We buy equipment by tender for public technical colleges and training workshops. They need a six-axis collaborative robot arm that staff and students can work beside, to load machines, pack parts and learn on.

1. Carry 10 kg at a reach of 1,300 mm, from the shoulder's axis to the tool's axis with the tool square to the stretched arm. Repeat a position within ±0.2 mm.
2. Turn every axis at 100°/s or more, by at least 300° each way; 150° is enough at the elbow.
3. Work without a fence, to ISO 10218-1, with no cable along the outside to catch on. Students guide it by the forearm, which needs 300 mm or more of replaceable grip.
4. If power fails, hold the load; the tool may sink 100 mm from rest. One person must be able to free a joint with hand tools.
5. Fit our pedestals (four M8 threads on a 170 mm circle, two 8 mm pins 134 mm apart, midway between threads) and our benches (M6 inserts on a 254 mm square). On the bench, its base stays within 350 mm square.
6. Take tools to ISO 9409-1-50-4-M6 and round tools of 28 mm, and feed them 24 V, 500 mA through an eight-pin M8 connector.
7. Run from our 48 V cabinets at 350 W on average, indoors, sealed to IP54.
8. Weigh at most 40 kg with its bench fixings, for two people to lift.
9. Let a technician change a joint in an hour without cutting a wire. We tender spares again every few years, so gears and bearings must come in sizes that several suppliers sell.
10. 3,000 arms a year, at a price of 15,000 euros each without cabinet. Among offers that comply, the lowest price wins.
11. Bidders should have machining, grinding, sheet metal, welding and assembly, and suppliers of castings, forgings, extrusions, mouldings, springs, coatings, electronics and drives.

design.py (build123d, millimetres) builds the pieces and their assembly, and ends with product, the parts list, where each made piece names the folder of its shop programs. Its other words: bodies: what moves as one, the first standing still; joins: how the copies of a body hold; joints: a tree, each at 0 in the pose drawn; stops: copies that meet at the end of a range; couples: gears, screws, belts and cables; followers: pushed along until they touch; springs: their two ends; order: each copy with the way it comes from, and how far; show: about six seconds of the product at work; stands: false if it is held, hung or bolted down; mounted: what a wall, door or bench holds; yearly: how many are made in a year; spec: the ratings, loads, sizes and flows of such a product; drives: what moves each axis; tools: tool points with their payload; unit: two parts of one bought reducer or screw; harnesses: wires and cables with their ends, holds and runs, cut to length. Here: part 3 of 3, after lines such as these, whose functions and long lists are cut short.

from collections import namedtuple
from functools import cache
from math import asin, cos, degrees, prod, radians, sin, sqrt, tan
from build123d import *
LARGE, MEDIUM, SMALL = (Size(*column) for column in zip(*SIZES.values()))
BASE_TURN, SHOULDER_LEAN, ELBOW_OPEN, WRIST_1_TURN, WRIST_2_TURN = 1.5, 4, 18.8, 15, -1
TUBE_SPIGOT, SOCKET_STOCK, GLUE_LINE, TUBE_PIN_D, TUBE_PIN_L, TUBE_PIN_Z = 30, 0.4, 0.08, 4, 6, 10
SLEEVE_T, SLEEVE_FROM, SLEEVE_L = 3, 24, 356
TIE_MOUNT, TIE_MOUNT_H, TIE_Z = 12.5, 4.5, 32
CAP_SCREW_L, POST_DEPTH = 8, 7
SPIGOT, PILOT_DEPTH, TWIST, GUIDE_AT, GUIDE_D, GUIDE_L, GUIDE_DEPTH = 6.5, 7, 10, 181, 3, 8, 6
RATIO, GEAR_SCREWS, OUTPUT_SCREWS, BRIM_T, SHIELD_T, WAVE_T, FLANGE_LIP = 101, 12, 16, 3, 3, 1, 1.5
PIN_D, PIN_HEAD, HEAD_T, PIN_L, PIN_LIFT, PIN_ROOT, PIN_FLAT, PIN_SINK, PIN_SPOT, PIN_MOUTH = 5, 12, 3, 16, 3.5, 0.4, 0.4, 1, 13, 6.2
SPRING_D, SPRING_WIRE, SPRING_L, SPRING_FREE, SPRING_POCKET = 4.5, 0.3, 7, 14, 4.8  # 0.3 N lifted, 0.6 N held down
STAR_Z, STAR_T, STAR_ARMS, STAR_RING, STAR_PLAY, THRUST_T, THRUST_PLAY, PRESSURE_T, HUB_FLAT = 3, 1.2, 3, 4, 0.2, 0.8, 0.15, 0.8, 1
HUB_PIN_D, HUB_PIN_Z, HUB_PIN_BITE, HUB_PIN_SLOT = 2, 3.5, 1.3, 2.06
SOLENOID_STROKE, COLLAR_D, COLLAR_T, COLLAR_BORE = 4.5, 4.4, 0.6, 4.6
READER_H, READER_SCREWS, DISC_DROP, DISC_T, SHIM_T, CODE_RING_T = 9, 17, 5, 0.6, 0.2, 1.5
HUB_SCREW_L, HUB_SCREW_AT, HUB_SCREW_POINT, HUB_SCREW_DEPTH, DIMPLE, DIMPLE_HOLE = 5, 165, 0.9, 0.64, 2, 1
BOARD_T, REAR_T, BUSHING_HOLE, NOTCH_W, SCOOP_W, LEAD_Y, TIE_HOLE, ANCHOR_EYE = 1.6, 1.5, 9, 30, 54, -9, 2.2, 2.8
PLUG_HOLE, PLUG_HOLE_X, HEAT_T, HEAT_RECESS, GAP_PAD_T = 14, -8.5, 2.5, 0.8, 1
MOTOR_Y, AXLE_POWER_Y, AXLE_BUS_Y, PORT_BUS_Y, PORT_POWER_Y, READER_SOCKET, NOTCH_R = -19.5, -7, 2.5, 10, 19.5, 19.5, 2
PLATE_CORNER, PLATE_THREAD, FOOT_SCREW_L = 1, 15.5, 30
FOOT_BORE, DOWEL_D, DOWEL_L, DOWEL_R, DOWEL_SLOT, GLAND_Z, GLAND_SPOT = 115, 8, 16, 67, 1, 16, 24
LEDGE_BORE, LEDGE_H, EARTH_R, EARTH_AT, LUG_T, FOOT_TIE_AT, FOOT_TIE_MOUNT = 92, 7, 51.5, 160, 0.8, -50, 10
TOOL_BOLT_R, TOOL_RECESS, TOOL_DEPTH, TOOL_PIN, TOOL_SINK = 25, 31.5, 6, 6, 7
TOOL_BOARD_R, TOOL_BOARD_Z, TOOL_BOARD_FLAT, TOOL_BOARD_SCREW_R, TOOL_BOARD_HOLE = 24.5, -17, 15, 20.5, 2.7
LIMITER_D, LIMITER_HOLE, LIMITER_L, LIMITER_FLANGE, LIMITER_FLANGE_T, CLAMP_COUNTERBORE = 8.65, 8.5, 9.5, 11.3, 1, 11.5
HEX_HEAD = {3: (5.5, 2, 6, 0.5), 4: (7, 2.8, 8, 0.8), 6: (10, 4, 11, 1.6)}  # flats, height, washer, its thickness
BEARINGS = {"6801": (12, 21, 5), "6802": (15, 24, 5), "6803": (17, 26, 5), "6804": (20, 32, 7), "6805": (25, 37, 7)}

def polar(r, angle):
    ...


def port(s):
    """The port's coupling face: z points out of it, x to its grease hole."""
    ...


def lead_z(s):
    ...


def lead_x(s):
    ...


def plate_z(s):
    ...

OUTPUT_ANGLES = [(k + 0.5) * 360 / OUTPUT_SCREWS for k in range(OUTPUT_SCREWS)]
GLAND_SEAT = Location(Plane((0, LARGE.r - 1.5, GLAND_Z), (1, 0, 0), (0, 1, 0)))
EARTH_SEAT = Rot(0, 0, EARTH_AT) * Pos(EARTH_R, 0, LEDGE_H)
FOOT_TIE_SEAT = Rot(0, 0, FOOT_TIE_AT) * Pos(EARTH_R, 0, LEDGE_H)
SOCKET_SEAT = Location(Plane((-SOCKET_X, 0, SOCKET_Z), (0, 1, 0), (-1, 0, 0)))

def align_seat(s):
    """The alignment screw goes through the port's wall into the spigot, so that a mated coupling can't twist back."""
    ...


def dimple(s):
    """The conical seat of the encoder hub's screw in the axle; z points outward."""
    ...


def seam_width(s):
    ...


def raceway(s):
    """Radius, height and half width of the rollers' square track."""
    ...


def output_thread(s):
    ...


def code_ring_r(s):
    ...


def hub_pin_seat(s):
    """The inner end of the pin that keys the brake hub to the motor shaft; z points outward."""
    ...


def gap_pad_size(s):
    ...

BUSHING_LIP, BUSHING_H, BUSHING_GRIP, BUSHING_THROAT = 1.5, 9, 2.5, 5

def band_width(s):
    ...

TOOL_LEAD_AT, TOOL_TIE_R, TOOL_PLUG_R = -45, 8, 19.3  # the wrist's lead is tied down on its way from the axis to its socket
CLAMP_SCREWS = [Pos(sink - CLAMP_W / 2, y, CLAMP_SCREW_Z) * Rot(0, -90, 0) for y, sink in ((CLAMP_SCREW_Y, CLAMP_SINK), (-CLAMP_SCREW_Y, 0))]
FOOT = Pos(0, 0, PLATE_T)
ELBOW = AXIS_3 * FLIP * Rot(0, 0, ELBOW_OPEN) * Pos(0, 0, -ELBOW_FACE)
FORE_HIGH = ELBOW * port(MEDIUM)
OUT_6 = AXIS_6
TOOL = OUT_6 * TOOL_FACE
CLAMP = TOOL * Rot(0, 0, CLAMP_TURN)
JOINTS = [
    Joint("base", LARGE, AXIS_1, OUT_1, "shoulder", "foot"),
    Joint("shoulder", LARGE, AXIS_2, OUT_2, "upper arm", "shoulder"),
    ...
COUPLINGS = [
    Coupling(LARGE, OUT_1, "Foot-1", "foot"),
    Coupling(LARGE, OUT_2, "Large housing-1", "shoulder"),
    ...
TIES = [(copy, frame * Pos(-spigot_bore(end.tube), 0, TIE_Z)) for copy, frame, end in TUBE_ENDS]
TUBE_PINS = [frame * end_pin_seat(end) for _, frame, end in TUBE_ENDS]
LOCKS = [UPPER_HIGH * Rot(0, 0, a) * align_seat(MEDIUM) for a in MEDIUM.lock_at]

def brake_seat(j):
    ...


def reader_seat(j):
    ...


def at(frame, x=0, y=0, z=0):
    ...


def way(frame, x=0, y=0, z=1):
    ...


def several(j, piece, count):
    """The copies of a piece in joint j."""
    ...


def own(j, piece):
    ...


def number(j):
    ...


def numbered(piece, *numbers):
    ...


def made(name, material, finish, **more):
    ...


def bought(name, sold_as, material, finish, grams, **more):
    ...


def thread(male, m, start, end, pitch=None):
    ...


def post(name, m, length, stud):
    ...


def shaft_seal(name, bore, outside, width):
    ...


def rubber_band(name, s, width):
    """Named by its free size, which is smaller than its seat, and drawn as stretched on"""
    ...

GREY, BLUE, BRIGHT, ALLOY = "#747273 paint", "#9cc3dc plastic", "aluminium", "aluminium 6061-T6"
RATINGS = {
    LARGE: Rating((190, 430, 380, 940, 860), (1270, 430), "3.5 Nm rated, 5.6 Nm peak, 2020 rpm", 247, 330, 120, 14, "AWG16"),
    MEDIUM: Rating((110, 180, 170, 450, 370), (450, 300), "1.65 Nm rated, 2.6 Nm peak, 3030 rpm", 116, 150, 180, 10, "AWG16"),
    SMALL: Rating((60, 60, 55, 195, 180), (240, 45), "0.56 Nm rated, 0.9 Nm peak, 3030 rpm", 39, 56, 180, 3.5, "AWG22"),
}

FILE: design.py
def joint_pieces(s):
    n, rating, (sheet, rise, squeeze) = s.name, RATINGS[s], s.clutch
    ring = f"{2 * (s.hub_r + STAR_RING)} x {2 * (s.hub_r + THRUST_PLAY):g}"
    grade = ("A2", "stainless steel", "stainless steel") if s is LARGE else ("class 8.8", "steel", "zinc steel")
    gear = f"strain wave reducer, hat type, high torque, size {s.gear}, {RATIO}:1, with crossed roller bearing"
    motor = f"frameless servo motor {2 * s.stator_r:g} mm, 48 V, {rating.motor}"
    solenoid = f"push solenoid with captive plunger, 96 ohm, 48 V 24 W at 5 % duty, {SOLENOID_STROKE} mm stroke, 1.7 N at the start, 2 N holding on 1 W, board mount, {s.board - s.deck + PIN_SINK:g} mm reach"
    taps = [thread(False, s.gear_m, (*polar(s.out_screw_r, a), s.spline_z[1]), (*polar(s.out_screw_r, a), s.spline_z[1] + output_thread(s))) for a in OUTPUT_ANGLES]
    return {
        **made(f"{n} housing", "aluminium A380" if s is SMALL else "aluminium A356", GREY),
        **made(f"{n} cap", "PC-ABS", BLUE),
        **made(f"{n} gasket", "foam", "black rubber"),
        **made(f"{n} output flange", ALLOY, BRIGHT),
        **made(f"{n} axle", ALLOY, BRIGHT),
        **made(f"{n} slide ring", "PTFE", "grey plastic", flexible=True),
        **made(f"{n} motor shaft", "steel C45", "steel"),
        **made(f"{n} bearing shield", ALLOY, BRIGHT),
        **made(f"{n} brake hub", "steel C45", "steel"),
        **made(f"{n} brake star", "spring steel", "steel"),
        **made(f"{n} pressure plate", "spring steel", "steel"),
        **made(f"{n} encoder hub", ALLOY, BRIGHT),
        **made(f"{n} drive board", "FR4", "green plastic"),
        **made(f"{n} rear plate", "aluminium 5052-H32", BRIGHT),
        **bought(f"{n} flexspline", gear, "steel", "steel", rating.gear_grams[0]),
        **bought(f"{n} circular spline", gear, "steel", "blackened steel", rating.gear_grams[1]),
        **bought(f"{n} wave generator", gear, "steel", "steel", rating.gear_grams[2]),
        **bought(f"{n} main bearing outer", gear, "steel", "steel", rating.gear_grams[3]),
        **bought(f"{n} main bearing inner", gear, "steel", "steel", rating.gear_grams[4], threads=taps),
        **bought(f"{n} stator", motor, "steel", "copper", rating.motor_grams[0]),
        **bought(f"{n} rotor", motor, "steel", "blackened steel", rating.motor_grams[1]),
        **bought(f"{n} lip seal", f"radial shaft seal {2 * s.pilot_r} x {2 * s.gear_r + 1} x {s.seal_w} NBR, made to size", "rubber NBR", "black rubber", round(0.05 * s.gear_r * s.seal_w)),
        **shaft_seal(f"{n} flange seal", *s.flange_seal),
        **shaft_seal(f"{n} shield seal", *s.shield_seal),
        **rubber_band(f"{n} flat ring", s, seam_width(s)),
        **rubber_band(f"{n} tube band", s, band_width(s)),
        **bought(f"{n} wave spring", f"wave spring washer for a {BEARINGS[s.bearing][1]} mm bore, 2 free, {WAVE_T} fitted", "spring steel", "steel", 1),
        **bought(f"{n} solenoid", solenoid, "steel", "zinc steel", 13),
        **bought(f"{n} plunger", solenoid, "steel", "steel", 4.5),
        **bought(f"{n} motor code ring", f"reflective encoder code ring, bore {2 * code_ring_r(s):g}", "aluminium", "chrome", round(0.3 * s.hub_r)),
        **bought(f"{n} code disc", f"absolute magnetic encoder disc {2 * s.disc_r} mm", "steel", "blackened steel", round(0.012 * s.disc_r ** 2)),
        **bought(f"{n} shim", f"shim ring {2 * s.axle_r + 3.5:g} x {2 * s.axle_r + 8:g} x {SHIM_T}", "steel", "steel", round(0.03 * s.axle_r, 2)),
        **bought(f"{n} axle bush", f"split nylon snap bushing for a {s.axle_bore} mm hole in a {FLANGE_LIP} mm wall", "nylon", "white plastic", round(0.008 * s.axle_bore, 2)),
        **bought(f"{n} wire bushing", f"split strain relief grommet {s.bushing_bore} x {BUSHING_HOLE}, {BUSHING_H} high", "rubber NBR", "black rubber", 0.7),
        **bought(f"{n} coupling bolt", f"hexagon bolt M{s.bolt_m}x{s.bolt_l} with captive washer, ISO 10644, {grade[0]}", *grade[1:], round(0.15 * s.bolt_m ** 2, 1),
                 threads=[thread(True, s.bolt_m, (0, 0, 0), (0, 0, HEX_HEAD[s.bolt_m][3] - s.bolt_l))]),
        **post(f"{n} board post", s.post_m, s.post_l, s.post_stud),
        **post(f"{n} cap post", s.post_m, min(length for _, length in s.cap_posts if length), 2 * s.post_m),
        **{f"{n} motor bearing {race}": {"bought": f"BEARING {s.bearing}"} for race in ("outer", "inner")},
        **{f"{n} axle bearing {race}": {"bought": f"BEARING {s.axle_bearing}"} for race in ("outer", "inner")},
        **bought(f"{n} thrust washer", f"dry friction lining washer {ring} x {THRUST_T}, resin-bonded, friction 0.3 to 0.45 on steel", "phenolic laminate", "#4a3f3c plastic", round(0.04 * s.hub_r, 1)),
        **bought(f"{n} disc spring", f"disc spring {ring} x {sheet}, {sheet + rise:.2f} free, {sheet + rise - squeeze:.2f} fitted", "spring steel", "blackened steel", round(0.21 * s.hub_r * sheet, 1)),
        **bought(f"{n} circlip", f"circlip DIN 471 for a {2 * s.hub_r} mm shaft", "spring steel", "blackened steel", round(0.022 * prod(s.circlip), 1)),
        f"{n} alignment screw": {"bought": f"ISO7380 M3x{s.align_l}", "finish": "stainless steel"},
        f"{n} hub pin": {"bought": f"ISO2338 {HUB_PIN_D}x{s.hub_pin_l}"},
        f"{n} gear screw": {"bought": f"ISO4762 M{s.gear_m}x{s.gear_screw_l}"},
        f"{n} output screw": {"bought": f"ISO4762 M{s.gear_m}x{s.out_screw_l}"},
        f"{n} cap screw": {"bought": f"ISO7380 M{s.post_m}x{CAP_SCREW_L}", "finish": "stainless steel"},
    }


def heat_pieces(s):
    length, width = gap_pad_size(s)
    pad = f"soft thermal gap pad {length} x {width} x {GAP_PAD_T}, 3 W/mK, insulating, self-adhesive"
    return {**made(f"{s.name} heat plate", "aluminium 1050-H14", BRIGHT), **bought(f"{s.name} gap pad", pad, "silicone", "grey plastic", round(0.003 * length * width * GAP_PAD_T, 1))}


PIECES = {
    **joint_pieces(LARGE), **joint_pieces(MEDIUM), **joint_pieces(SMALL), **heat_pieces(LARGE), **heat_pieces(MEDIUM),
    **post("Large long cap post", LARGE.post_m, 20, 2 * LARGE.post_m),
    **made("Plate", ALLOY, BRIGHT),
    **made("Foot", ALLOY, BRIGHT),
    **made("Elbow housing", "aluminium A356", GREY),
    **made("Upper arm tube", "aluminium 6063-T6", BRIGHT),
    **made("Forearm tube", "aluminium 6063-T6", BRIGHT),
    **made("Upper arm shoulder end", ALLOY, BRIGHT),
    **made("Upper arm elbow end", ALLOY, BRIGHT),
    **made("Forearm elbow end", ALLOY, BRIGHT),
    **made("Forearm wrist end", ALLOY, BRIGHT),
    **made("Sleeve", "rubber CR", "black rubber"),
    **made("Tool flange", ALLOY, BRIGHT),
    **made("Tool board", "FR4", "green plastic"),
    **made("Tool clamp", "acetal (POM)", "black plastic"),
    **made("Brake pin", "bolt steel 23MnB4", "steel"),
    **made("Brake spring", "spring steel", "steel"),
    **bought("Motor encoder reader", "reflective optical encoder sensor 3.3 V, surface mount", "plastic", "black plastic", 0.2),
    **bought("Output encoder reader", "absolute magnetic encoder read head 3.3 V, SPI, with leads", "plastic", "#4a3f3c plastic", 5,
             threads=[thread(False, 2.5, (5, y, 0), (5, y, -6)) for y in (READER_SCREWS / 2, -READER_SCREWS / 2)]),
    **bought("Tool socket", "M8 panel connector, 8 pins, 30 V 1.5 A, with leads", "brass", "nickel", 6, threads=[thread(True, 8, (0, 0, 0), (0, 0, -5), 1), thread(True, 8, (0, 0, 2), (0, 0, 8), 1)]),
    **bought("Socket cap", "protective screw cap for an M8 connector", "aluminium", BRIGHT, 1, threads=[thread(False, 8, (0, 0, 2), (0, 0, 9), 1)]),
    **bought("Tie mount", f"self-adhesive cable tie mount {TIE_MOUNT} x {TIE_MOUNT}", "nylon", "white plastic", 0.4),
    **bought("Foot tie mount", f"self-adhesive cable tie mount {FOOT_TIE_MOUNT} x {FOOT_TIE_MOUNT}", "nylon", "white plastic", 0.3),
    **bought("Tie anchor", f"push-in cable tie mount for a {TIE_HOLE} mm hole in a {BOARD_T} mm board", "nylon", "white plastic", 0.08),

    **bought("Limiter", f"flanged compression limiter for M6, {LIMITER_D} x {LIMITER_L}", "steel", "zinc steel", 2.2),
    **bought("Hub screw", f"set screw with cone point, ISO 4027, M2.5 x {HUB_SCREW_L}", "steel", "blackened steel", 0.1, threads=[thread(True, 2.5, (0, 0, 0), (0, 0, HUB_SCREW_POINT - HUB_SCREW_L))]),
    "Foot screw": {"bought": f"ISO7380 M8x{FOOT_SCREW_L}", "finish": "blackened steel"},
    "Foot washer": {"bought": "ISO7089 M8", "finish": "zinc steel"},
    "Tube pin": {"bought": f"ISO2338 {TUBE_PIN_D}x{TUBE_PIN_L}", "finish": "stainless steel"},
    "Locking screw": {"bought": f"ISO7380 M3x{MEDIUM.align_l}", "finish": "stainless steel"},
    "Foot dowel": {"bought": f"ISO2338 {DOWEL_D}x{DOWEL_L}"},
    "Cable gland": {"bought": "GLAND M16"},
    "Guide pin": {"bought": f"ISO2338 {GUIDE_D}x{GUIDE_L}"},
    "Reader screw": {"bought": "ISO4762 M2.5x6"},
    "Tool board screw": {"bought": "ISO4762 M2.5x6"},
    "Tool dowel": {"bought": f"ISO2338 {TOOL_PIN}x{2 * TOOL_DEPTH}"},
    "Tool screw": {"bought": "ISO4762 M6x16", "finish": "stainless steel"},
    "Clamp screw": {"bought": "ISO4762 M5x30", "finish": "stainless steel"},
    "Long clamp screw": {"bought": "ISO4762 M5x35", "finish": "stainless steel"},
    "Earth screw": {"bought": "ISO4762 M4x6"},
}

ELBOW_CAP = ["Medium gasket-2", "Medium cap-2", numbered("Medium cap screw", 5, 6, 7, 8)]
BODIES = {
    "foot": ["Plate-1", "Foot-1", "Cable gland-1", "Earth screw-1", "Foot tie mount-1", *numbered("Foot screw", 1, 2, 3, 4), *numbered("Foot washer", 1, 2, 3, 4), *numbered("Foot dowel", 1, 2)],
    "shoulder": [],
    "upper arm": ["Upper arm shoulder end-1", "Upper arm tube-1", "Upper arm elbow end-1", "Large tube band-1", "Medium tube band-1", *numbered("Tie mount", 1, 2), *numbered("Tube pin", 1, 2),
                  *numbered("Locking screw", 1, 2, 3, 4)],
    "forearm": ["Elbow housing-1", *ELBOW_CAP[:2], *ELBOW_CAP[2], "Forearm elbow end-1", "Forearm tube-1", "Forearm wrist end-1", "Sleeve-1", "Medium tube band-2", "Small tube band-1",
                *numbered("Tie mount", 3, 4), *numbered("Tube pin", 3, 4)],
    "first wrist link": [],
    "second wrist link": [],
    "tool": ["Tool flange-1", "Tool board-1", *numbered("Tool board screw", 1, 2, 3), "Tool socket-1", "Socket cap-1", "Tool dowel-1", "Tool clamp-1",
             *numbered("Limiter", 1, 2, 3, 4), *numbered("Tool screw", 1, 2, 3, 4), "Clamp screw-1", "Long clamp screw-1"],
}
JOINS = [
    ["Foot dowel-1", "Plate-1", "press"], ["Foot dowel-2", "Plate-1", "press"], ["Tool dowel-1", "Tool flange-1", "press"], [*ELBOW_CAP[:2], "glue"],
    ["Upper arm shoulder end-1", "Upper arm tube-1", "glue"], ["Upper arm elbow end-1", "Upper arm tube-1", "glue"],
    ["Forearm elbow end-1", "Forearm tube-1", "glue"], ["Forearm wrist end-1", "Forearm tube-1", "glue"], ["Sleeve-1", "Forearm tube-1", "press"],
    ["Large tube band-1", "Upper arm shoulder end-1", "press"], ["Medium tube band-1", "Upper arm elbow end-1", "press"],
    ["Medium tube band-2", "Forearm elbow end-1", "press"], ["Small tube band-1", "Forearm wrist end-1", "press"],
    *([f"Tie mount-{k + 1}", end, "glue"] for k, (end, _) in enumerate(TIES)),
    *([f"Tube pin-{k + 1}", end, "press"] for k, (end, _) in enumerate(TIES)),
    *([limiter, "Tool clamp-1", "press"] for limiter in numbered("Limiter", 1, 2, 3, 4)),
]


def bolts_of(k):
    s = COUPLINGS[k].size
    first = sum(c.size is s for c in COUPLINGS[:k]) * s.bolts
    return numbered(f"{s.name} coupling bolt", *range(first + 1, first + s.bolts + 1))


def alignment_screw(k):
    s = COUPLINGS[k].size
    return f"{s.name} alignment screw-{sum(c.size is s for c in COUPLINGS[:k + 1])}"


def anchors_of(j):
    return numbered("Tie anchor", 2 * number(j) - 1, 2 * number(j))


def upper_posts(j):
    return several(j, "cap post", 2) + (several(j, "long cap post", 2) if j.size is LARGE else [])


def cap_of(j):
    return own(j, "gasket"), own(j, "cap"), several(j, "cap screw", len(j.size.cap_posts))


for k, c in enumerate(COUPLINGS):
    BODIES[c.body] += [*bolts_of(k), f"Guide pin-{k + 1}", alignment_screw(k)]
    JOINS.append([f"Guide pin-{k + 1}", c.host, "press"])

for j in JOINTS:
    n, outer, inner = number(j), several(j, "motor bearing outer", 2), several(j, "motor bearing inner", 2)
    BODIES[j.housing_body] += [
        *(own(j, piece) for piece in ("housing", "cap", "gasket", "slide ring", "flat ring", "lip seal", "flexspline", "main bearing outer", "stator", "wave spring",
                                      "bearing shield", "shield seal", "solenoid", "drive board", "rear plate", "wire bushing")),
        *outer, *several(j, "gear screw", GEAR_SCREWS), *several(j, "board post", len(j.size.cap_posts)), *upper_posts(j), *cap_of(j)[2], *anchors_of(j),
        f"Brake spring-{n}", f"Motor encoder reader-{n}", f"Output encoder reader-{n}", *numbered("Reader screw", 2 * n - 1, 2 * n)]
    BODIES[j.output_body] += [*(own(j, piece) for piece in ("output flange", "flange seal", "axle", "axle bush", "circular spline", "main bearing inner", "axle bearing inner", "encoder hub", "shim", "code disc")),
                              *several(j, "output screw", OUTPUT_SCREWS), f"Hub screw-{n}"]
    BODIES[f"{j.name} rotor"] = [*(own(j, piece) for piece in ("motor shaft", "rotor", "wave generator", "brake hub", "hub pin", "pressure plate", "disc spring", "circlip", "motor code ring", "axle bearing outer")),
                                 *inner, *several(j, "thrust washer", 2)]
    BODIES[f"{j.name} star"] = [own(j, "brake star")]
    BODIES[f"{j.name} brake pin"] = [f"Brake pin-{n}"]
    BODIES[f"{j.name} plunger"] = [own(j, "plunger")]
    JOINS += [[own(j, a), own(j, b), how] for a, b, how in (
        ("stator", "housing", "glue"), ("gasket", "cap", "glue"), ("bearing shield", "housing", "press"), ("lip seal", "housing", "press"), ("flat ring", "slide ring", "press"), ("solenoid", "drive board", "solder"),
        ("rotor", "motor shaft", "glue"), ("wave generator", "motor shaft", "press"), ("brake hub", "motor shaft", "press"), ("hub pin", "brake hub", "press"), ("circlip", "brake hub", "snap"),
        ("shield seal", "bearing shield", "press"), ("flange seal", "output flange", "press"), ("motor code ring", "brake hub", "glue"), ("axle bearing outer", "brake hub", "press"),
        ("axle", "output flange", "press"), ("axle bush", "output flange", "snap"), ("axle bearing inner", "axle", "press"), ("code disc", "encoder hub", "glue"))]
    JOINS += [[f"Motor encoder reader-{n}", own(j, "drive board"), "solder"], [outer[0], own(j, "bearing shield"), "glue"], [outer[1], own(j, "housing"), "press"],
              *([ring, own(j, "motor shaft"), "press"] for ring in inner), *([anchor, own(j, "drive board"), "snap"] for anchor in anchors_of(j))]
    if j.size.heat_posts:
        BODIES[j.housing_body] += [own(j, "heat plate"), own(j, "gap pad")]
        JOINS.append([own(j, "gap pad"), own(j, "heat plate"), "glue"])


def put(copies, frame=None, side=1, travel=40):
    step = {"put": [copies] if isinstance(copies, str) else list(copies)}
    return step if frame is None else {**step, "from": way(frame, z=side), "travel": travel}


def group(name, *steps):
    return {"group": name, "steps": list(steps)}


def preset(k):
    """The guide pin and the bolts of a coupling go in before it is mated."""
    frame = COUPLINGS[k].frame
    return [put(f"Guide pin-{k + 1}", frame), put(bolts_of(k), frame)]


def mate(name, k, side):
    """The bolt heads pass through the keyholes, a twist seats them, and the alignment screw locks it. side is 1 if the keyholes come to the bolts."""
    s, frame = COUPLINGS[k][:2]
    return [{**put(f"@{name}", frame, side), "turn": {"at": at(frame), "axis": way(frame), "angle": -side * TWIST}}, put(alignment_screw(k), frame * align_seat(s))]


def module(j, *last):
    """A joint is built aside. The rear bearing is pressed in by its outer ring. A sleeve from the cap end then backs its inner ring, and a mandrel
    through the hollow shaft keeps the magnets off the stator. Brake hub and wave generator are each pressed on while the shaft's other end is backed up."""
    n, f, deep = number(j), j.housing, j.size.crown
    front, rear = zip(several(j, "motor bearing outer", 2), several(j, "motor bearing inner", 2))
    under, over = several(j, "thrust washer", 2)
    gear = [own(j, piece) for piece in ("flexspline", "main bearing outer", "main bearing inner", "circular spline", "wave generator")]
    clutch = [under, own(j, "brake star"), over, *(own(j, piece) for piece in ("pressure plate", "disc spring", "circlip"))]
    cooling = [put(own(j, piece), f, 1, 60) for piece in ("heat plate", "gap pad") if j.size.heat_posts]
    return [
        group(f"{j.name} shaft", put(own(j, "motor shaft")), put(own(j, "rotor"), f, 1, 70), put(front, f, -1, 60)),
        group(f"{j.name} shield", put(own(j, "bearing shield")), put(own(j, "wave spring"), f), put(own(j, "shield seal"), f, -1)),
        group(f"{j.name} flange", put(own(j, "output flange")), put(own(j, "flange seal"), f), put(own(j, "axle"), f), put(own(j, "axle bush"), f, -1)),
        group(f"{j.name} brake", put(own(j, "brake hub")), put(own(j, "hub pin"), f * hub_pin_seat(j.size)), *(put(copy, f) for copy in clutch), put(own(j, "motor code ring"), f)),
        group(f"{j.name} board", put(own(j, "drive board")), put(f"Motor encoder reader-{n}", f, -1), put([own(j, "solenoid"), own(j, "plunger")], f), put(anchors_of(j), f)),
        group(f"{j.name} disc", put(own(j, "encoder hub")), put(own(j, "shim"), f), put(own(j, "code disc"), f)),
        group(f"{j.name} plate", put(own(j, "rear plate")), put(own(j, "wire bushing"), f)),
        group(f"{j.name} joint", put(own(j, "housing")), put(rear, f, -1, deep), put(own(j, "stator"), f, -1, deep), put(f"@{j.name} shaft", f, -1, deep), put(f"@{j.name} shield", f, -1, deep),
              put(f"Brake spring-{n}", f, 1, 80), put(f"Brake pin-{n}", f, 1, 80), put(f"@{j.name} brake", f, 1, 80),
              put(gear, f, -1, deep), put(several(j, "gear screw", GEAR_SCREWS), f, -1, deep), put(own(j, "lip seal"), f, -1), put(f"@{j.name} flange", f, -1, deep),
              put(several(j, "output screw", OUTPUT_SCREWS), f, -1, 50),
              put([own(j, "axle bearing outer"), own(j, "axle bearing inner")], f, 1, 60), *cooling, put(f"@{j.name} board", f, 1, 60), put(several(j, "board post", len(j.size.cap_posts)), f, 1, 60),
              put(f"@{j.name} disc", f), put(f"Hub screw-{n}", f * dimple(j.size), 1, j.size.r + 10),
              {"put": [f"Output encoder reader-{n}"], "path": [way(f, *polar(3.5, j.size.reader_at), 0), way(f, z=50)]},
              put(f"@{j.name} plate", f), put(numbered("Reader screw", 2 * n - 1, 2 * n), f), put(upper_posts(j), f), *last),
    ]


def tube_end_with_mount(k):
    end, frame = TIES[k]
    return [group(f"{end} with mount", put(end), {"put": [f"Tie mount-{k + 1}"], "path": [way(frame, 15, 0, 0), way(frame, z=60)]}), put(f"@{end} with mount", frame, -1),
            put(f"Tube pin-{k + 1}", TUBE_PINS[k])]


def seam(j):
    return [{"put": [own(j, "slide ring")], "in_place": "wound"}, {"put": [own(j, "flat ring")], "in_place": "opened"}]


def close(frame, gasket, cap, screws):
    return [group(f"{cap} sealed", put(cap), put(gasket, frame, -1)), put(f"@{cap} sealed", frame, 1, 50), put(screws, frame)]


J1, J2, J3, J4, J5, J6 = JOINTS
ORDER = [
    put("Plate-1"), put(numbered("Foot dowel", 1, 2), FOOT), put("Foot-1", FOOT), put(numbered("Foot washer", 1, 2, 3, 4), FOOT), put(numbered("Foot screw", 1, 2, 3, 4), FOOT, 1, 60),
    put("Cable gland-1", FOOT * GLAND_SEAT), put("Earth screw-1", FOOT), put("Foot tie mount-1", FOOT), *preset(0),
    *module(J1, *preset(1)), *mate("base joint", 0, 1),
    *module(J2, *preset(2)), *mate("shoulder joint", 1, 1),
    group("upper tube", put("Upper arm tube-1"), *tube_end_with_mount(0), *tube_end_with_mount(1)), *mate("upper tube", 2, 1),
    *module(J3, *preset(3)), *mate("elbow joint", 3, -1), *(put(f"Locking screw-{k + 1}", frame) for k, frame in enumerate(LOCKS)),
    group("elbow housing", put("Elbow housing-1"), *preset(4), *preset(5)), *mate("elbow housing", 4, -1),
    group("forearm tube", put("Forearm tube-1"), put("Sleeve-1", FORE_HIGH, -1, SLEEVE_L + 20), *tube_end_with_mount(2), *tube_end_with_mount(3)),
    *mate("forearm tube", 5, 1),
    *module(J4, *preset(6)), *mate("wrist 1 joint", 6, -1),
    *module(J5, *preset(7)), *mate("wrist 2 joint", 7, -1),
    *module(J6, *preset(8)), *mate("wrist 3 joint", 8, -1),
    group("tool flange", put("Tool flange-1"), put("Tool socket-1", OUT_6 * SOCKET_SEAT), put("Tool board-1", OUT_6), put(numbered("Tool board screw", 1, 2, 3), OUT_6), *preset(9)),
    *mate("tool flange", 9, -1),
    *(step for j in JOINTS for step in seam(j)),
    *({"put": [band], "in_place": "opened"} for band in ("Large tube band-1", "Medium tube band-1", "Medium tube band-2", "Small tube band-1")),
    *(step for j in JOINTS for step in close(j.housing, *cap_of(j))), *close(ELBOW, *ELBOW_CAP),
    put("Socket cap-1", OUT_6 * SOCKET_SEAT), put("Tool dowel-1", TOOL), group("tool clamp", put("Tool clamp-1"), put(numbered("Limiter", 1, 2, 3, 4), TOOL, 1, 90)),
    put("@tool clamp", TOOL), put(numbered("Tool screw", 1, 2, 3, 4), TOOL, 1, 90), put(["Clamp screw-1", "Long clamp screw-1"], CLAMP * CLAMP_SCREWS[0]),
]

TRAVEL = {"base": (BASE_TURN + 90, 360), "shoulder": (SHOULDER_LEAN - 90, 360), "elbow": (180 - ELBOW_OPEN, 168), "wrist 1": (WRIST_1_TURN + 90, 360), "wrist 2": (WRIST_2_TURN - 90, 360), "wrist 3": (0, 360)}
LINKS = list(BODIES)[:7]


def carried(j):
    """Base and shoulder carry their housings round; the other joints turn their flanges."""
    return j.housing_body == LINKS[number(j)]


def axis_sign(j):
    """The wrists count about their output ends, the others about their cap ends, so that shoulder, elbow and wrist 1 count the same way."""
    return -1 if j.size is SMALL else 1


def motions(j):
    (angle, limit), n = TRAVEL[j.name], number(j)
    return [
        {"name": j.name, "type": "hinge", "on": LINKS[n - 1], "moves": LINKS[n], "at": at(j.housing, z=raceway(j.size)[1]), "axis": way(j.housing, z=axis_sign(j)), "range": [-limit - angle, limit - angle]},
        {"name": f"{j.name} rotor", "type": "hinge", "on": j.housing_body, "moves": f"{j.name} rotor", "at": at(j.housing, z=j.size.stack[0]), "axis": way(j.housing)},
        {"name": f"{j.name} clutch", "type": "hinge", "on": f"{j.name} rotor", "moves": f"{j.name} star", "at": at(j.housing, z=j.size.deck + STAR_Z + STAR_T / 2), "axis": way(j.housing),
         "holds_by": [several(j, "thrust washer", 2)[1], own(j, "brake star")]},
        # drawn released: the solenoid holds the pin down against its spring
        {"name": f"{j.name} brake", "type": "slide", "on": j.housing_body, "moves": f"{j.name} brake pin", "at": at(brake_seat(j)), "axis": way(j.housing), "range": [0, PIN_LIFT]},
        {"name": f"{j.name} plunger", "type": "slide", "on": j.housing_body, "moves": f"{j.name} plunger", "at": at(brake_seat(j), z=j.size.board - j.size.deck), "axis": way(j.housing), "range": [0, PIN_LIFT]},
    ]


# ======== Wiring
# Rails   48 V from the control cabinet, 7.3 A on average and 30 A for the 2 s of a lift, behind a 12 A time-lag fuse: AWG16 as far as the elbow, two AWG20 a pole in the axles.
#         A 5 A time-lag fuse on the elbow's board guards the forearm's AWG20. On each wrist's board 3.5 A guards the AWG24 to the next, and 1 A the tool's AWG26.
#         12 V, 0.6 A: stepped down on each drive board, for its three gate drivers.
#         24 V, 0.6 A: stepped down on the tool board, for the tool connector.
#         3.3 V, 0.3 A: stepped down from these two, for processor, bus driver and encoders. The monitor has a regulator of its own.
# Motors  each has the three-phase bridge of its joint's board, with a shunt in every leg; its leads plug into J5.
#         The shunts have sense terminals, each pair with its own amplifier.
# Brakes  each coil is soldered to its board at J7, and fed from 48 V through two switches in series, one for each channel; without current the spring sets the pin.
# Safety  a monitor processor on each board reads both encoders and all three currents, and reports to the cabinet through its own bus driver.
#         Beyond a limit, or if the channels disagree or one falls silent, the main processor drops ENABLE and BRAKE, and the monitor cuts the gate drivers' 12 V and the coil.
#         Each reads the other's shut-off back, and both are tried at every start.
# Sensors the motor encoder's reader is soldered under the board (A1); the output encoder's lead plugs into J6; a thermistor lies at the bridge.
# Bus     one RS-485 pair; it is biased and ends in 120 ohms on the tool board. Where the wires lie loose, this pair keeps a long lay, which isn't listed
#         On every board a TVS array guards it at the sockets.
# Earth   the base cable's green-yellow core ends on a screw in the foot; its screen joins that core, and isn't listed apart
# Stop    the pendant's button makes the drives slow down. After 0.5 s at most the cabinet's two contactors open the 48 V line, and put its dump resistor across the arm.
#         Under 38 V each 12 V step-down shuts itself off, which cuts the bridge and drops the brake whatever the processor does.
#         The resistor's chopper, on the arm's side of the contactors, keeps the rail under 52 V; chips and capacitors on it bear 100 V, and its suppressors clamp at 87. There is no fan.
# Service a joint comes off after J3 and J4 beyond its coupling are unplugged, the base after the two plugs in the foot; the wires in its axle stay with it.
#         Their plugs pass one by one through the rear plate's keyhole, the encoder hub, the board and the axle. Those of the base cable pass the gland's thread.
def socket(j, reference, **more):
    return {"board": own(j, "drive board"), "ref": reference, **more}


def poles(s, reference):
    """The plus and minus pin of a power socket. On an XT30, pin 1 is moulded as minus."""
    return (2, 1) if reference in s.heavy_sockets else (1, 2)


def riser_x(s):
    return s.notch_x + 3.5


def notch_tie(j, side, bundle):
    """Holds rising wires to one side of the board's notch, clear of the brake's star, and keeps twist and pull off their plugs."""
    s = j.size
    return {"tie": anchors_of(j)[side < 0], "at": at(j.housing, riser_x(s), side * (NOTCH_W - bundle - 0.6) / 2, s.board + BOARD_T + ANCHOR_EYE), "along": way(j.housing)}


def over_sockets(s):
    return s.board + (25 if s is SMALL else 31)


# supply: the name of the 48 V net at that side
Side = namedtuple("Side", "ends holds runs trunk pins supply", defaults=["+48V"])


def plugs(name, s, reference):
    return [*(f"{name}_power.{pin}" for pin in poles(s, reference)), f"{name}_bus.1", f"{name}_bus.2"]


def twisted(*via):
    return {"via": list(via), "cover": "twisted"}


def axle_side(j):
    """From the board's sockets over the rear plate into the bushing, and down the axle, where the wires twist. The tool's small supply shares the bus socket."""
    s, f, (power, bus) = j.size, j.housing, LEADS[j.size].axle
    top = plate_z(s) + BUSHING_H + 6
    bushing = {"bushing": {"by": own(j, "wire bushing"), "at": at(f, z=plate_z(s) + BUSHING_H - BUSHING_GRIP / 2), "along": way(f)}}
    bus_run, trunk = twisted("axle_bus", bus, at(f, s.plugs_x / 2, AXLE_BUS_Y, top - 2), "bushing"), ["bushing", *(at(f, z=z) for z in (s.deck, s.shoulder, s.spline_z[1], 0))]
    if j is J6:
        return Side({"axle_bus": socket(j, "J2")}, bushing, [bus_run], trunk, [f"axle_bus.{pin}" for pin in (3, 4, 1, 2)], "FUSED")
    return Side({"axle_power": socket(j, "J1", keyed="by length"), "axle_bus": socket(j, "J2", keyed="by length")}, bushing,
                [["axle_power", power, at(f, s.plugs_x / 2, AXLE_POWER_Y / 2 - 1, top), "bushing"], bus_run], trunk, plugs("axle", s, "J1"), "+48V" if s is LARGE else "ONWARD")


def port_side(j, name="port", **tied):
    """From the board's other two sockets down through its notch, and out of the port."""
    s, f, (power, bus) = j.size, j.housing, LEADS[j.size].port
    tie, middle = f"{name}_tie", (s.plugs_x + riser_x(s)) / 2
    return Side({f"{name}_power": socket(j, "J3", keyed="by length"), f"{name}_bus": socket(j, "J4", keyed="by length")}, {tie: notch_tie(j, 1, LEADS[s].bundles[0]) | tied},
                [[f"{name}_power", power, at(f, middle, PORT_POWER_Y - 3, over_sockets(s)), tie], twisted(f"{name}_bus", bus, at(f, middle, PORT_BUS_Y, s.board + 18), tie)],
                [tie, at(f, riser_x(s) + 2, -LEAD_Y, s.port_z + (s.board - s.port_z) / 2), at(f * port(s), z=-SPIGOT)], plugs(name, s, "J3"))


def conductors(first, second, size, amps, abreast=1):
    """abreast: the wires that share each pole of the supply."""
    supply = first.supply if first.supply == second.supply else f"{first.supply}>{second.supply}"
    kinds = ((supply, size, "red", amps, abreast), ("GND", size, "black", amps, abreast), ("BUS_A", "AWG26", "white", 0.05, 1), ("BUS_B", "AWG26", "black", 0.05, 1))
    return [[net, a, b, f"{gauge} PTFE flex {colour}", load / count] for (net, gauge, colour, load, count), a, b in zip(kinds, first.pins, second.pins) for _ in range(count)]


def link(name, after, first, length, second, size, amps, abreast=1):
    """Supply and bus through an axle, as loose fine-stranded PTFE wires. From the bushing's grip to the axle's mouth a whole turn is 2150 degrees a metre
    in base and shoulder, where AWG20 bears 2547, and 3390 in the wrists, where AWG24 bears 3438 and AWG26 3952."""
    return {"name": name, "after": after, "ends": first.ends | second.ends, "holds": first.holds | second.holds, "wires": conductors(first, second, size, amps, abreast),
            "runs": [*first.runs, [first.trunk[0], length, *first.trunk[1:], *reversed(second.trunk)], *second.runs]}


def tube_link(name, after, first, second, lengths, mounts, size, amps, via=()):
    """Supply and bus through a tube, where they are tied at both ends before the tube is coupled."""
    near, far = (f"tie_{k + 1}" for k in mounts)
    ties = {f"tie_{k + 1}": {"tie": f"Tie mount-{k + 1}", "at": at(TIES[k][1], TIE_MOUNT_H + 2.5), "along": way(TIES[k][1]), "after": f"@{TIES[mounts[1]][0]} with mount"} for k in mounts}
    runs = [twisted(first.trunk[0], lengths[0], *first.trunk[1:], *via, near), twisted(near, lengths[1], far), twisted(far, lengths[2], *reversed(second.trunk))]
    return {"name": name, "after": after, "ends": first.ends | second.ends, "holds": first.holds | second.holds | ties, "wires": conductors(first, second, size, amps),
            "runs": [*first.runs, *runs, *second.runs]}


def motor_leads(j):
    s, f, rating, (below, above) = j.size, j.housing, RATINGS[j.size], LEADS[j.size].motor
    x, bundle = lead_x(s), LEADS[s].bundles[1]
    pins = {phase: at(f, x, *(a + b for a, b in zip((LEAD_Y, lead_z(s)), polar(0.3 * bundle, 210 - 120 * k)))) for k, phase in enumerate("UVW")}
    return {"name": f"{j.name} motor leads", "after": f"@{j.name} board",
            "ends": {"winding": {"on": own(j, "stator"), "by": "lead", "at": at(f, x, LEAD_Y, lead_z(s)), "out": way(f, 1, 0, 0), "pins": pins}, "drive": socket(j, "J5", fitted_in_place=True)},
            "holds": {"tie": notch_tie(j, -1, bundle)},
            "runs": [["winding", below, at(f, riser_x(s), LEAD_Y, s.deck), "tie", above, at(f, (s.plugs_x + riser_x(s)) / 2, MOTOR_Y + 4, over_sockets(s)), "drive"]],
            "wires": [[phase, f"winding.{phase}", f"drive.{k + 1}", f"{rating.leads} silicone {colour}", rating.amps] for k, (phase, colour) in enumerate(zip("UVW", ("blue", "green", "yellow")))]}


def encoder_lead(j):
    f, cores = reader_seat(j), (("+3V3", "red"), ("GND", "black"), ("SELECT", "yellow"), ("CLOCK", "green"), ("DATA", "white"))
    return {"name": f"{j.name} encoder lead", "after": f"@{j.name} plate",
            "ends": {"reader": {"on": f"Output encoder reader-{number(j)}", "by": "lead", "at": at(f, 8), "out": way(f), "row": way(f, 0, -1, 0), "pitch": 1.25}, "drive": socket(j, "J6")},
            "runs": [["reader", LEADS[j.size].encoder, at(f, 14, 0, 6), "drive"]],
            "wires": [[net, f"reader.{k + 1}", f"drive.{k + 1}", f"AWG28 PTFE {colour}", 0.05] for k, (net, colour) in enumerate(cores)]}


# Free lengths inside a joint: power and bus to the bushing, power and bus to the port's tie, motor leads below and above theirs, encoder lead; the two tied bundles' diameters
Leads = namedtuple("Leads", "axle port motor encoder bundles")
LEADS = {LARGE: Leads((60, 65), (46, 33), (49, 47), 27, (4, 6)), MEDIUM: Leads((50, 50), (45, 32), (38, 46), 23, (4, 6)), SMALL: Leads((38, 39), (37, 31), (36, 37), 23, (2.7, 3.5))}

GLAND, TOOL_SOCKET = FOOT * GLAND_SEAT, OUT_6 * SOCKET_SEAT
EARTH, FOOT_TIE = FOOT * EARTH_SEAT, FOOT * FOOT_TIE_SEAT
FOOT_PLUGS, FOOT_PINS = {"power": ("XT30 2", 28), "bus": ("JST SM 2", 41)}, ["power.2", "power.1", "bus.1", "bus.2"]  # kind and x of each pair


def foot_plug(name, side, other):
    """One half of a plug pair in the foot; side is 1 toward the gland."""
    kind, x = FOOT_PLUGS[name]
    return {"body": "foot", "by": kind, "at": at(FOOT, x, 0, GLAND_Z - 2), "out": way(FOOT, 0, side, 0), "row": way(FOOT, 1, 0, 0), "mates": f"{other}.{name}"}


FOOT_SIDE = Side({name: foot_plug(name, -1, "Base cable") for name in FOOT_PLUGS},
                 {"foot_tie": {"tie": "Foot tie mount-1", "at": at(FOOT_TIE, z=TIE_MOUNT_H + 2), "along": way(FOOT_TIE, 0, 1, 0)}},
                 [["foot_tie", 33, "power"], twisted("foot_tie", 31, "bus")], ["foot_tie", *(at(FOOT, *p) for p in ((14, -44, 12), (-3, -32, 10), (-3, -12, 12)))], FOOT_PINS)
BASE_CORES = [("+48V", "AWG16", "red", 11), ("GND", "AWG16", "black", 11), ("BUS_A", "AWG26", "white", 0.05), ("BUS_B", "AWG26", "black", 0.05), ("PE", "AWG16", "green-yellow", 0)]
BASE_CABLE = {
    "name": "Base cable", "after": "Foot tie mount-1",
    "ends": {"cabinet": {"by": "open", "at": at(GLAND, z=70), "out": way(GLAND, z=-1)}, "jacket": {"by": "strip", "at": at(GLAND, z=-28), "along": way(GLAND, z=-1)},
             "earth": {"on": "Earth screw-1", "by": "ring M4", "at": at(EARTH), "out": way(EARTH, -1, 0, 0), "row": way(EARTH), "after": "Earth screw-1"},
             **{name: foot_plug(name, 1, "Foot to base") for name in FOOT_PLUGS}},
    "holds": {"gland": {"by": "Cable gland-1", "at": at(GLAND, z=15), "along": way(GLAND)}},
    "runs": [["cabinet", 55, "gland", 43, "jacket"], ["jacket", 62, at(FOOT, -12, 20, 9), "earth"], ["jacket", 49, "power"], twisted("jacket", 60, "bus")],
    "cables": [{"kind": "5xAWG16 screened cable", "d": 9, "from": "cabinet", "to": "jacket",
                "cores": [[net, str(k + 1), str(k + 1), f"{colour} {gauge}", amps] for k, (net, gauge, colour, amps) in enumerate(BASE_CORES)]}],
    "wires": [[net, f"jacket.{k + 1}", pin, f"{gauge} {colour}", amps] for k, ((net, gauge, colour, amps), pin) in enumerate(zip(BASE_CORES, [*FOOT_PINS, "earth.1"]))],
}
TOOL_LEAD = OUT_6 * Rot(0, 0, TOOL_LEAD_AT) * Pos(0, 0, TOOL_BOARD_Z + BOARD_T)
TOOL_SIDE = Side({"tool": {"board": "Tool board-1", "ref": "J1", "after": "Tool board-1"}},
                 {"tool_tie": {"tie": "Tool board-1", "at": at(TOOL_LEAD, TOOL_TIE_R, 0, 1.7), "along": way(TOOL_LEAD, 1, 0, 0), "after": "Tool board-1"}},
                 [twisted("tool_tie", 5.5, "tool")], ["tool_tie"], [f"tool.{k}" for k in (3, 4, 1, 2)])
TOOL_CORES = (("AI2", "white"), ("AI3", "brown"), ("DI1", "green"), ("DI0", "yellow"), ("+24V", "grey"), ("DO1", "pink"), ("DO0", "blue"), ("GND", "red"))

# The supply's amps are the root mean square over a hard cycle.
HARNESSES = [
    BASE_CABLE,
    link("Foot to base", "@base joint", axle_side(J1), 265, FOOT_SIDE, "AWG20", 11, abreast=2),
    link("Base to shoulder", "@shoulder joint", axle_side(J2), 240, port_side(J1), "AWG20", 10, abreast=2),
    tube_link("Upper arm", "@elbow joint", port_side(J2, "shoulder", after="@upper tube"), port_side(J3, "elbow"), (130, 398, 114), (0, 1), "AWG16", 7),
    tube_link("Forearm", "@wrist 1 joint", axle_side(J3), port_side(J4), (257, 391, 93), (2, 3), "AWG20", 4, [at(ELBOW, 4, 0, MEDIUM.port_z - 35), at(ELBOW, 35, 0, MEDIUM.port_z - 18)]),
    link("Wrist 1 to wrist 2", "@wrist 2 joint", axle_side(J4), 141, port_side(J5), "AWG24", 2.5),
    link("Wrist 2 to wrist 3", "@wrist 3 joint", axle_side(J5), 141, port_side(J6), "AWG24", 1.5),
    link("Wrist 3 to tool", "@tool flange", axle_side(J6), 123, TOOL_SIDE, "AWG26", 0.4),
    {"name": "Tool connector leads", "after": "Tool board-1",
     "ends": {"socket": {"on": "Tool socket-1", "by": "lead", "at": at(TOOL_SOCKET, z=-5), "out": way(TOOL_SOCKET, z=-1),
                         "pins": {str(k + 1): at(TOOL_SOCKET, *polar(1.9 * (k < 7), k * 360 / 7), -5) for k in range(8)}},
              "board": {"board": "Tool board-1", "ref": "J2", "fitted_in_place": True}},
     "runs": [["socket", 16, "board"]],
     "wires": [[net, f"socket.{k + 1}", f"board.{k + 1}", f"AWG28 PTFE {colour}", 0.6 if k > 3 else 0.02] for k, (net, colour) in enumerate(TOOL_CORES)]},
    *(motor_leads(j) for j in JOINTS),
    *(encoder_lead(j) for j in JOINTS),
]

product = {
    "name": "Six-axis collaborative robot arm, 10 kg, 1300 mm",
    "yearly": 3000,
    "pieces": PIECES,
    "bodies": BODIES,
    "joins": JOINS,
    "joints": [motions(j)[k] for k in range(5) for j in JOINTS],
    "stops": [{"joint": f"{j.name} brake", "at": lift, "between": [f"Brake pin-{number(j)}", own(j, piece)]} for j in JOINTS for lift, piece in ((0, "housing"), (PIN_LIFT, "solenoid"))],
    # The coil, not a spring or its weight, keeps the plunger on the pin
    "followers": [{"joint": f"{j.name} plunger", "between": [own(j, "plunger"), f"Brake pin-{number(j)}"], "toward": -1} for j in JOINTS],
    "springs": [{"copy": f"Brake spring-{number(j)}", "from": [j.housing_body, at(brake_seat(j), z=-PIN_L - SPRING_L)], "to": [f"{j.name} brake pin", at(brake_seat(j), z=-PIN_L)]} for j in JOINTS],
    # With the flexspline on the housing, the output turns the way of the rotor; the sign comes from the way each axis is counted.
    "couples": [{"follows": f"{j.name} rotor", "drive": j.name, "ratio": (-RATIO if carried(j) else RATIO) * axis_sign(j),
                 "between": [own(j, "wave generator"), own(j, "flexspline" if carried(j) else "circular spline")], "unit": True} for j in JOINTS],
    "drives": [{"joint": j.name, "by": [own(j, "stator"), own(j, "rotor")], "rated": RATINGS[j.size].rated, "peak": RATINGS[j.size].peak, "speed": RATINGS[j.size].speed, "brake": True} for j in JOINTS],
    "tools": [{"on": "Tool flange-1", "at": at(TOOL), "payload_kg": 10}],
    "harnesses": HARNESSES,
    "order": ORDER,
    "show": [
        {"move": {"base": -20, "shoulder": 12, "elbow": -75, "wrist 1": 120}, "seconds": 1.2},
        {"move": {"base": -45, "shoulder": 40, "elbow": -72, "wrist 1": 122, "wrist 3": 45}, "seconds": 0.9},
        {"move": {"base": 0, "shoulder": 0, "elbow": -90, "wrist 1": 150, "wrist 2": 70, "wrist 3": 185}, "seconds": 1.1},
        {"move": {"base": 65, "shoulder": 20, "elbow": -75, "wrist 1": 145, "wrist 2": 0, "wrist 3": -50}, "seconds": 1.4},
        {"move": {"shoulder": 40, "elbow": -72, "wrist 1": 122, "wrist 3": -180}, "seconds": 0.8},
        {"move": {"base": 30, "shoulder": 10, "elbow": -65, "wrist 1": 110, "wrist 3": -90}, "seconds": 0.8},
        {"move": {"base": 0, "shoulder": 0, "elbow": 0, "wrist 1": 0, "wrist 3": 0}, "seconds": 1},
    ],
    "stands": False,
    "mounted": ["Plate-1"],  # clamped to the bench
    # 28.9 kg of arm, and an estimated 5.3 kg of plate, sleeve and clamp
    "spec": {"grams": 34200, "volts": 48, "watts": 350, "ip": 54, "mates": [["Tool flange-1", "PCD 50"], ["Foot-1", "PCD 170"]]},
}
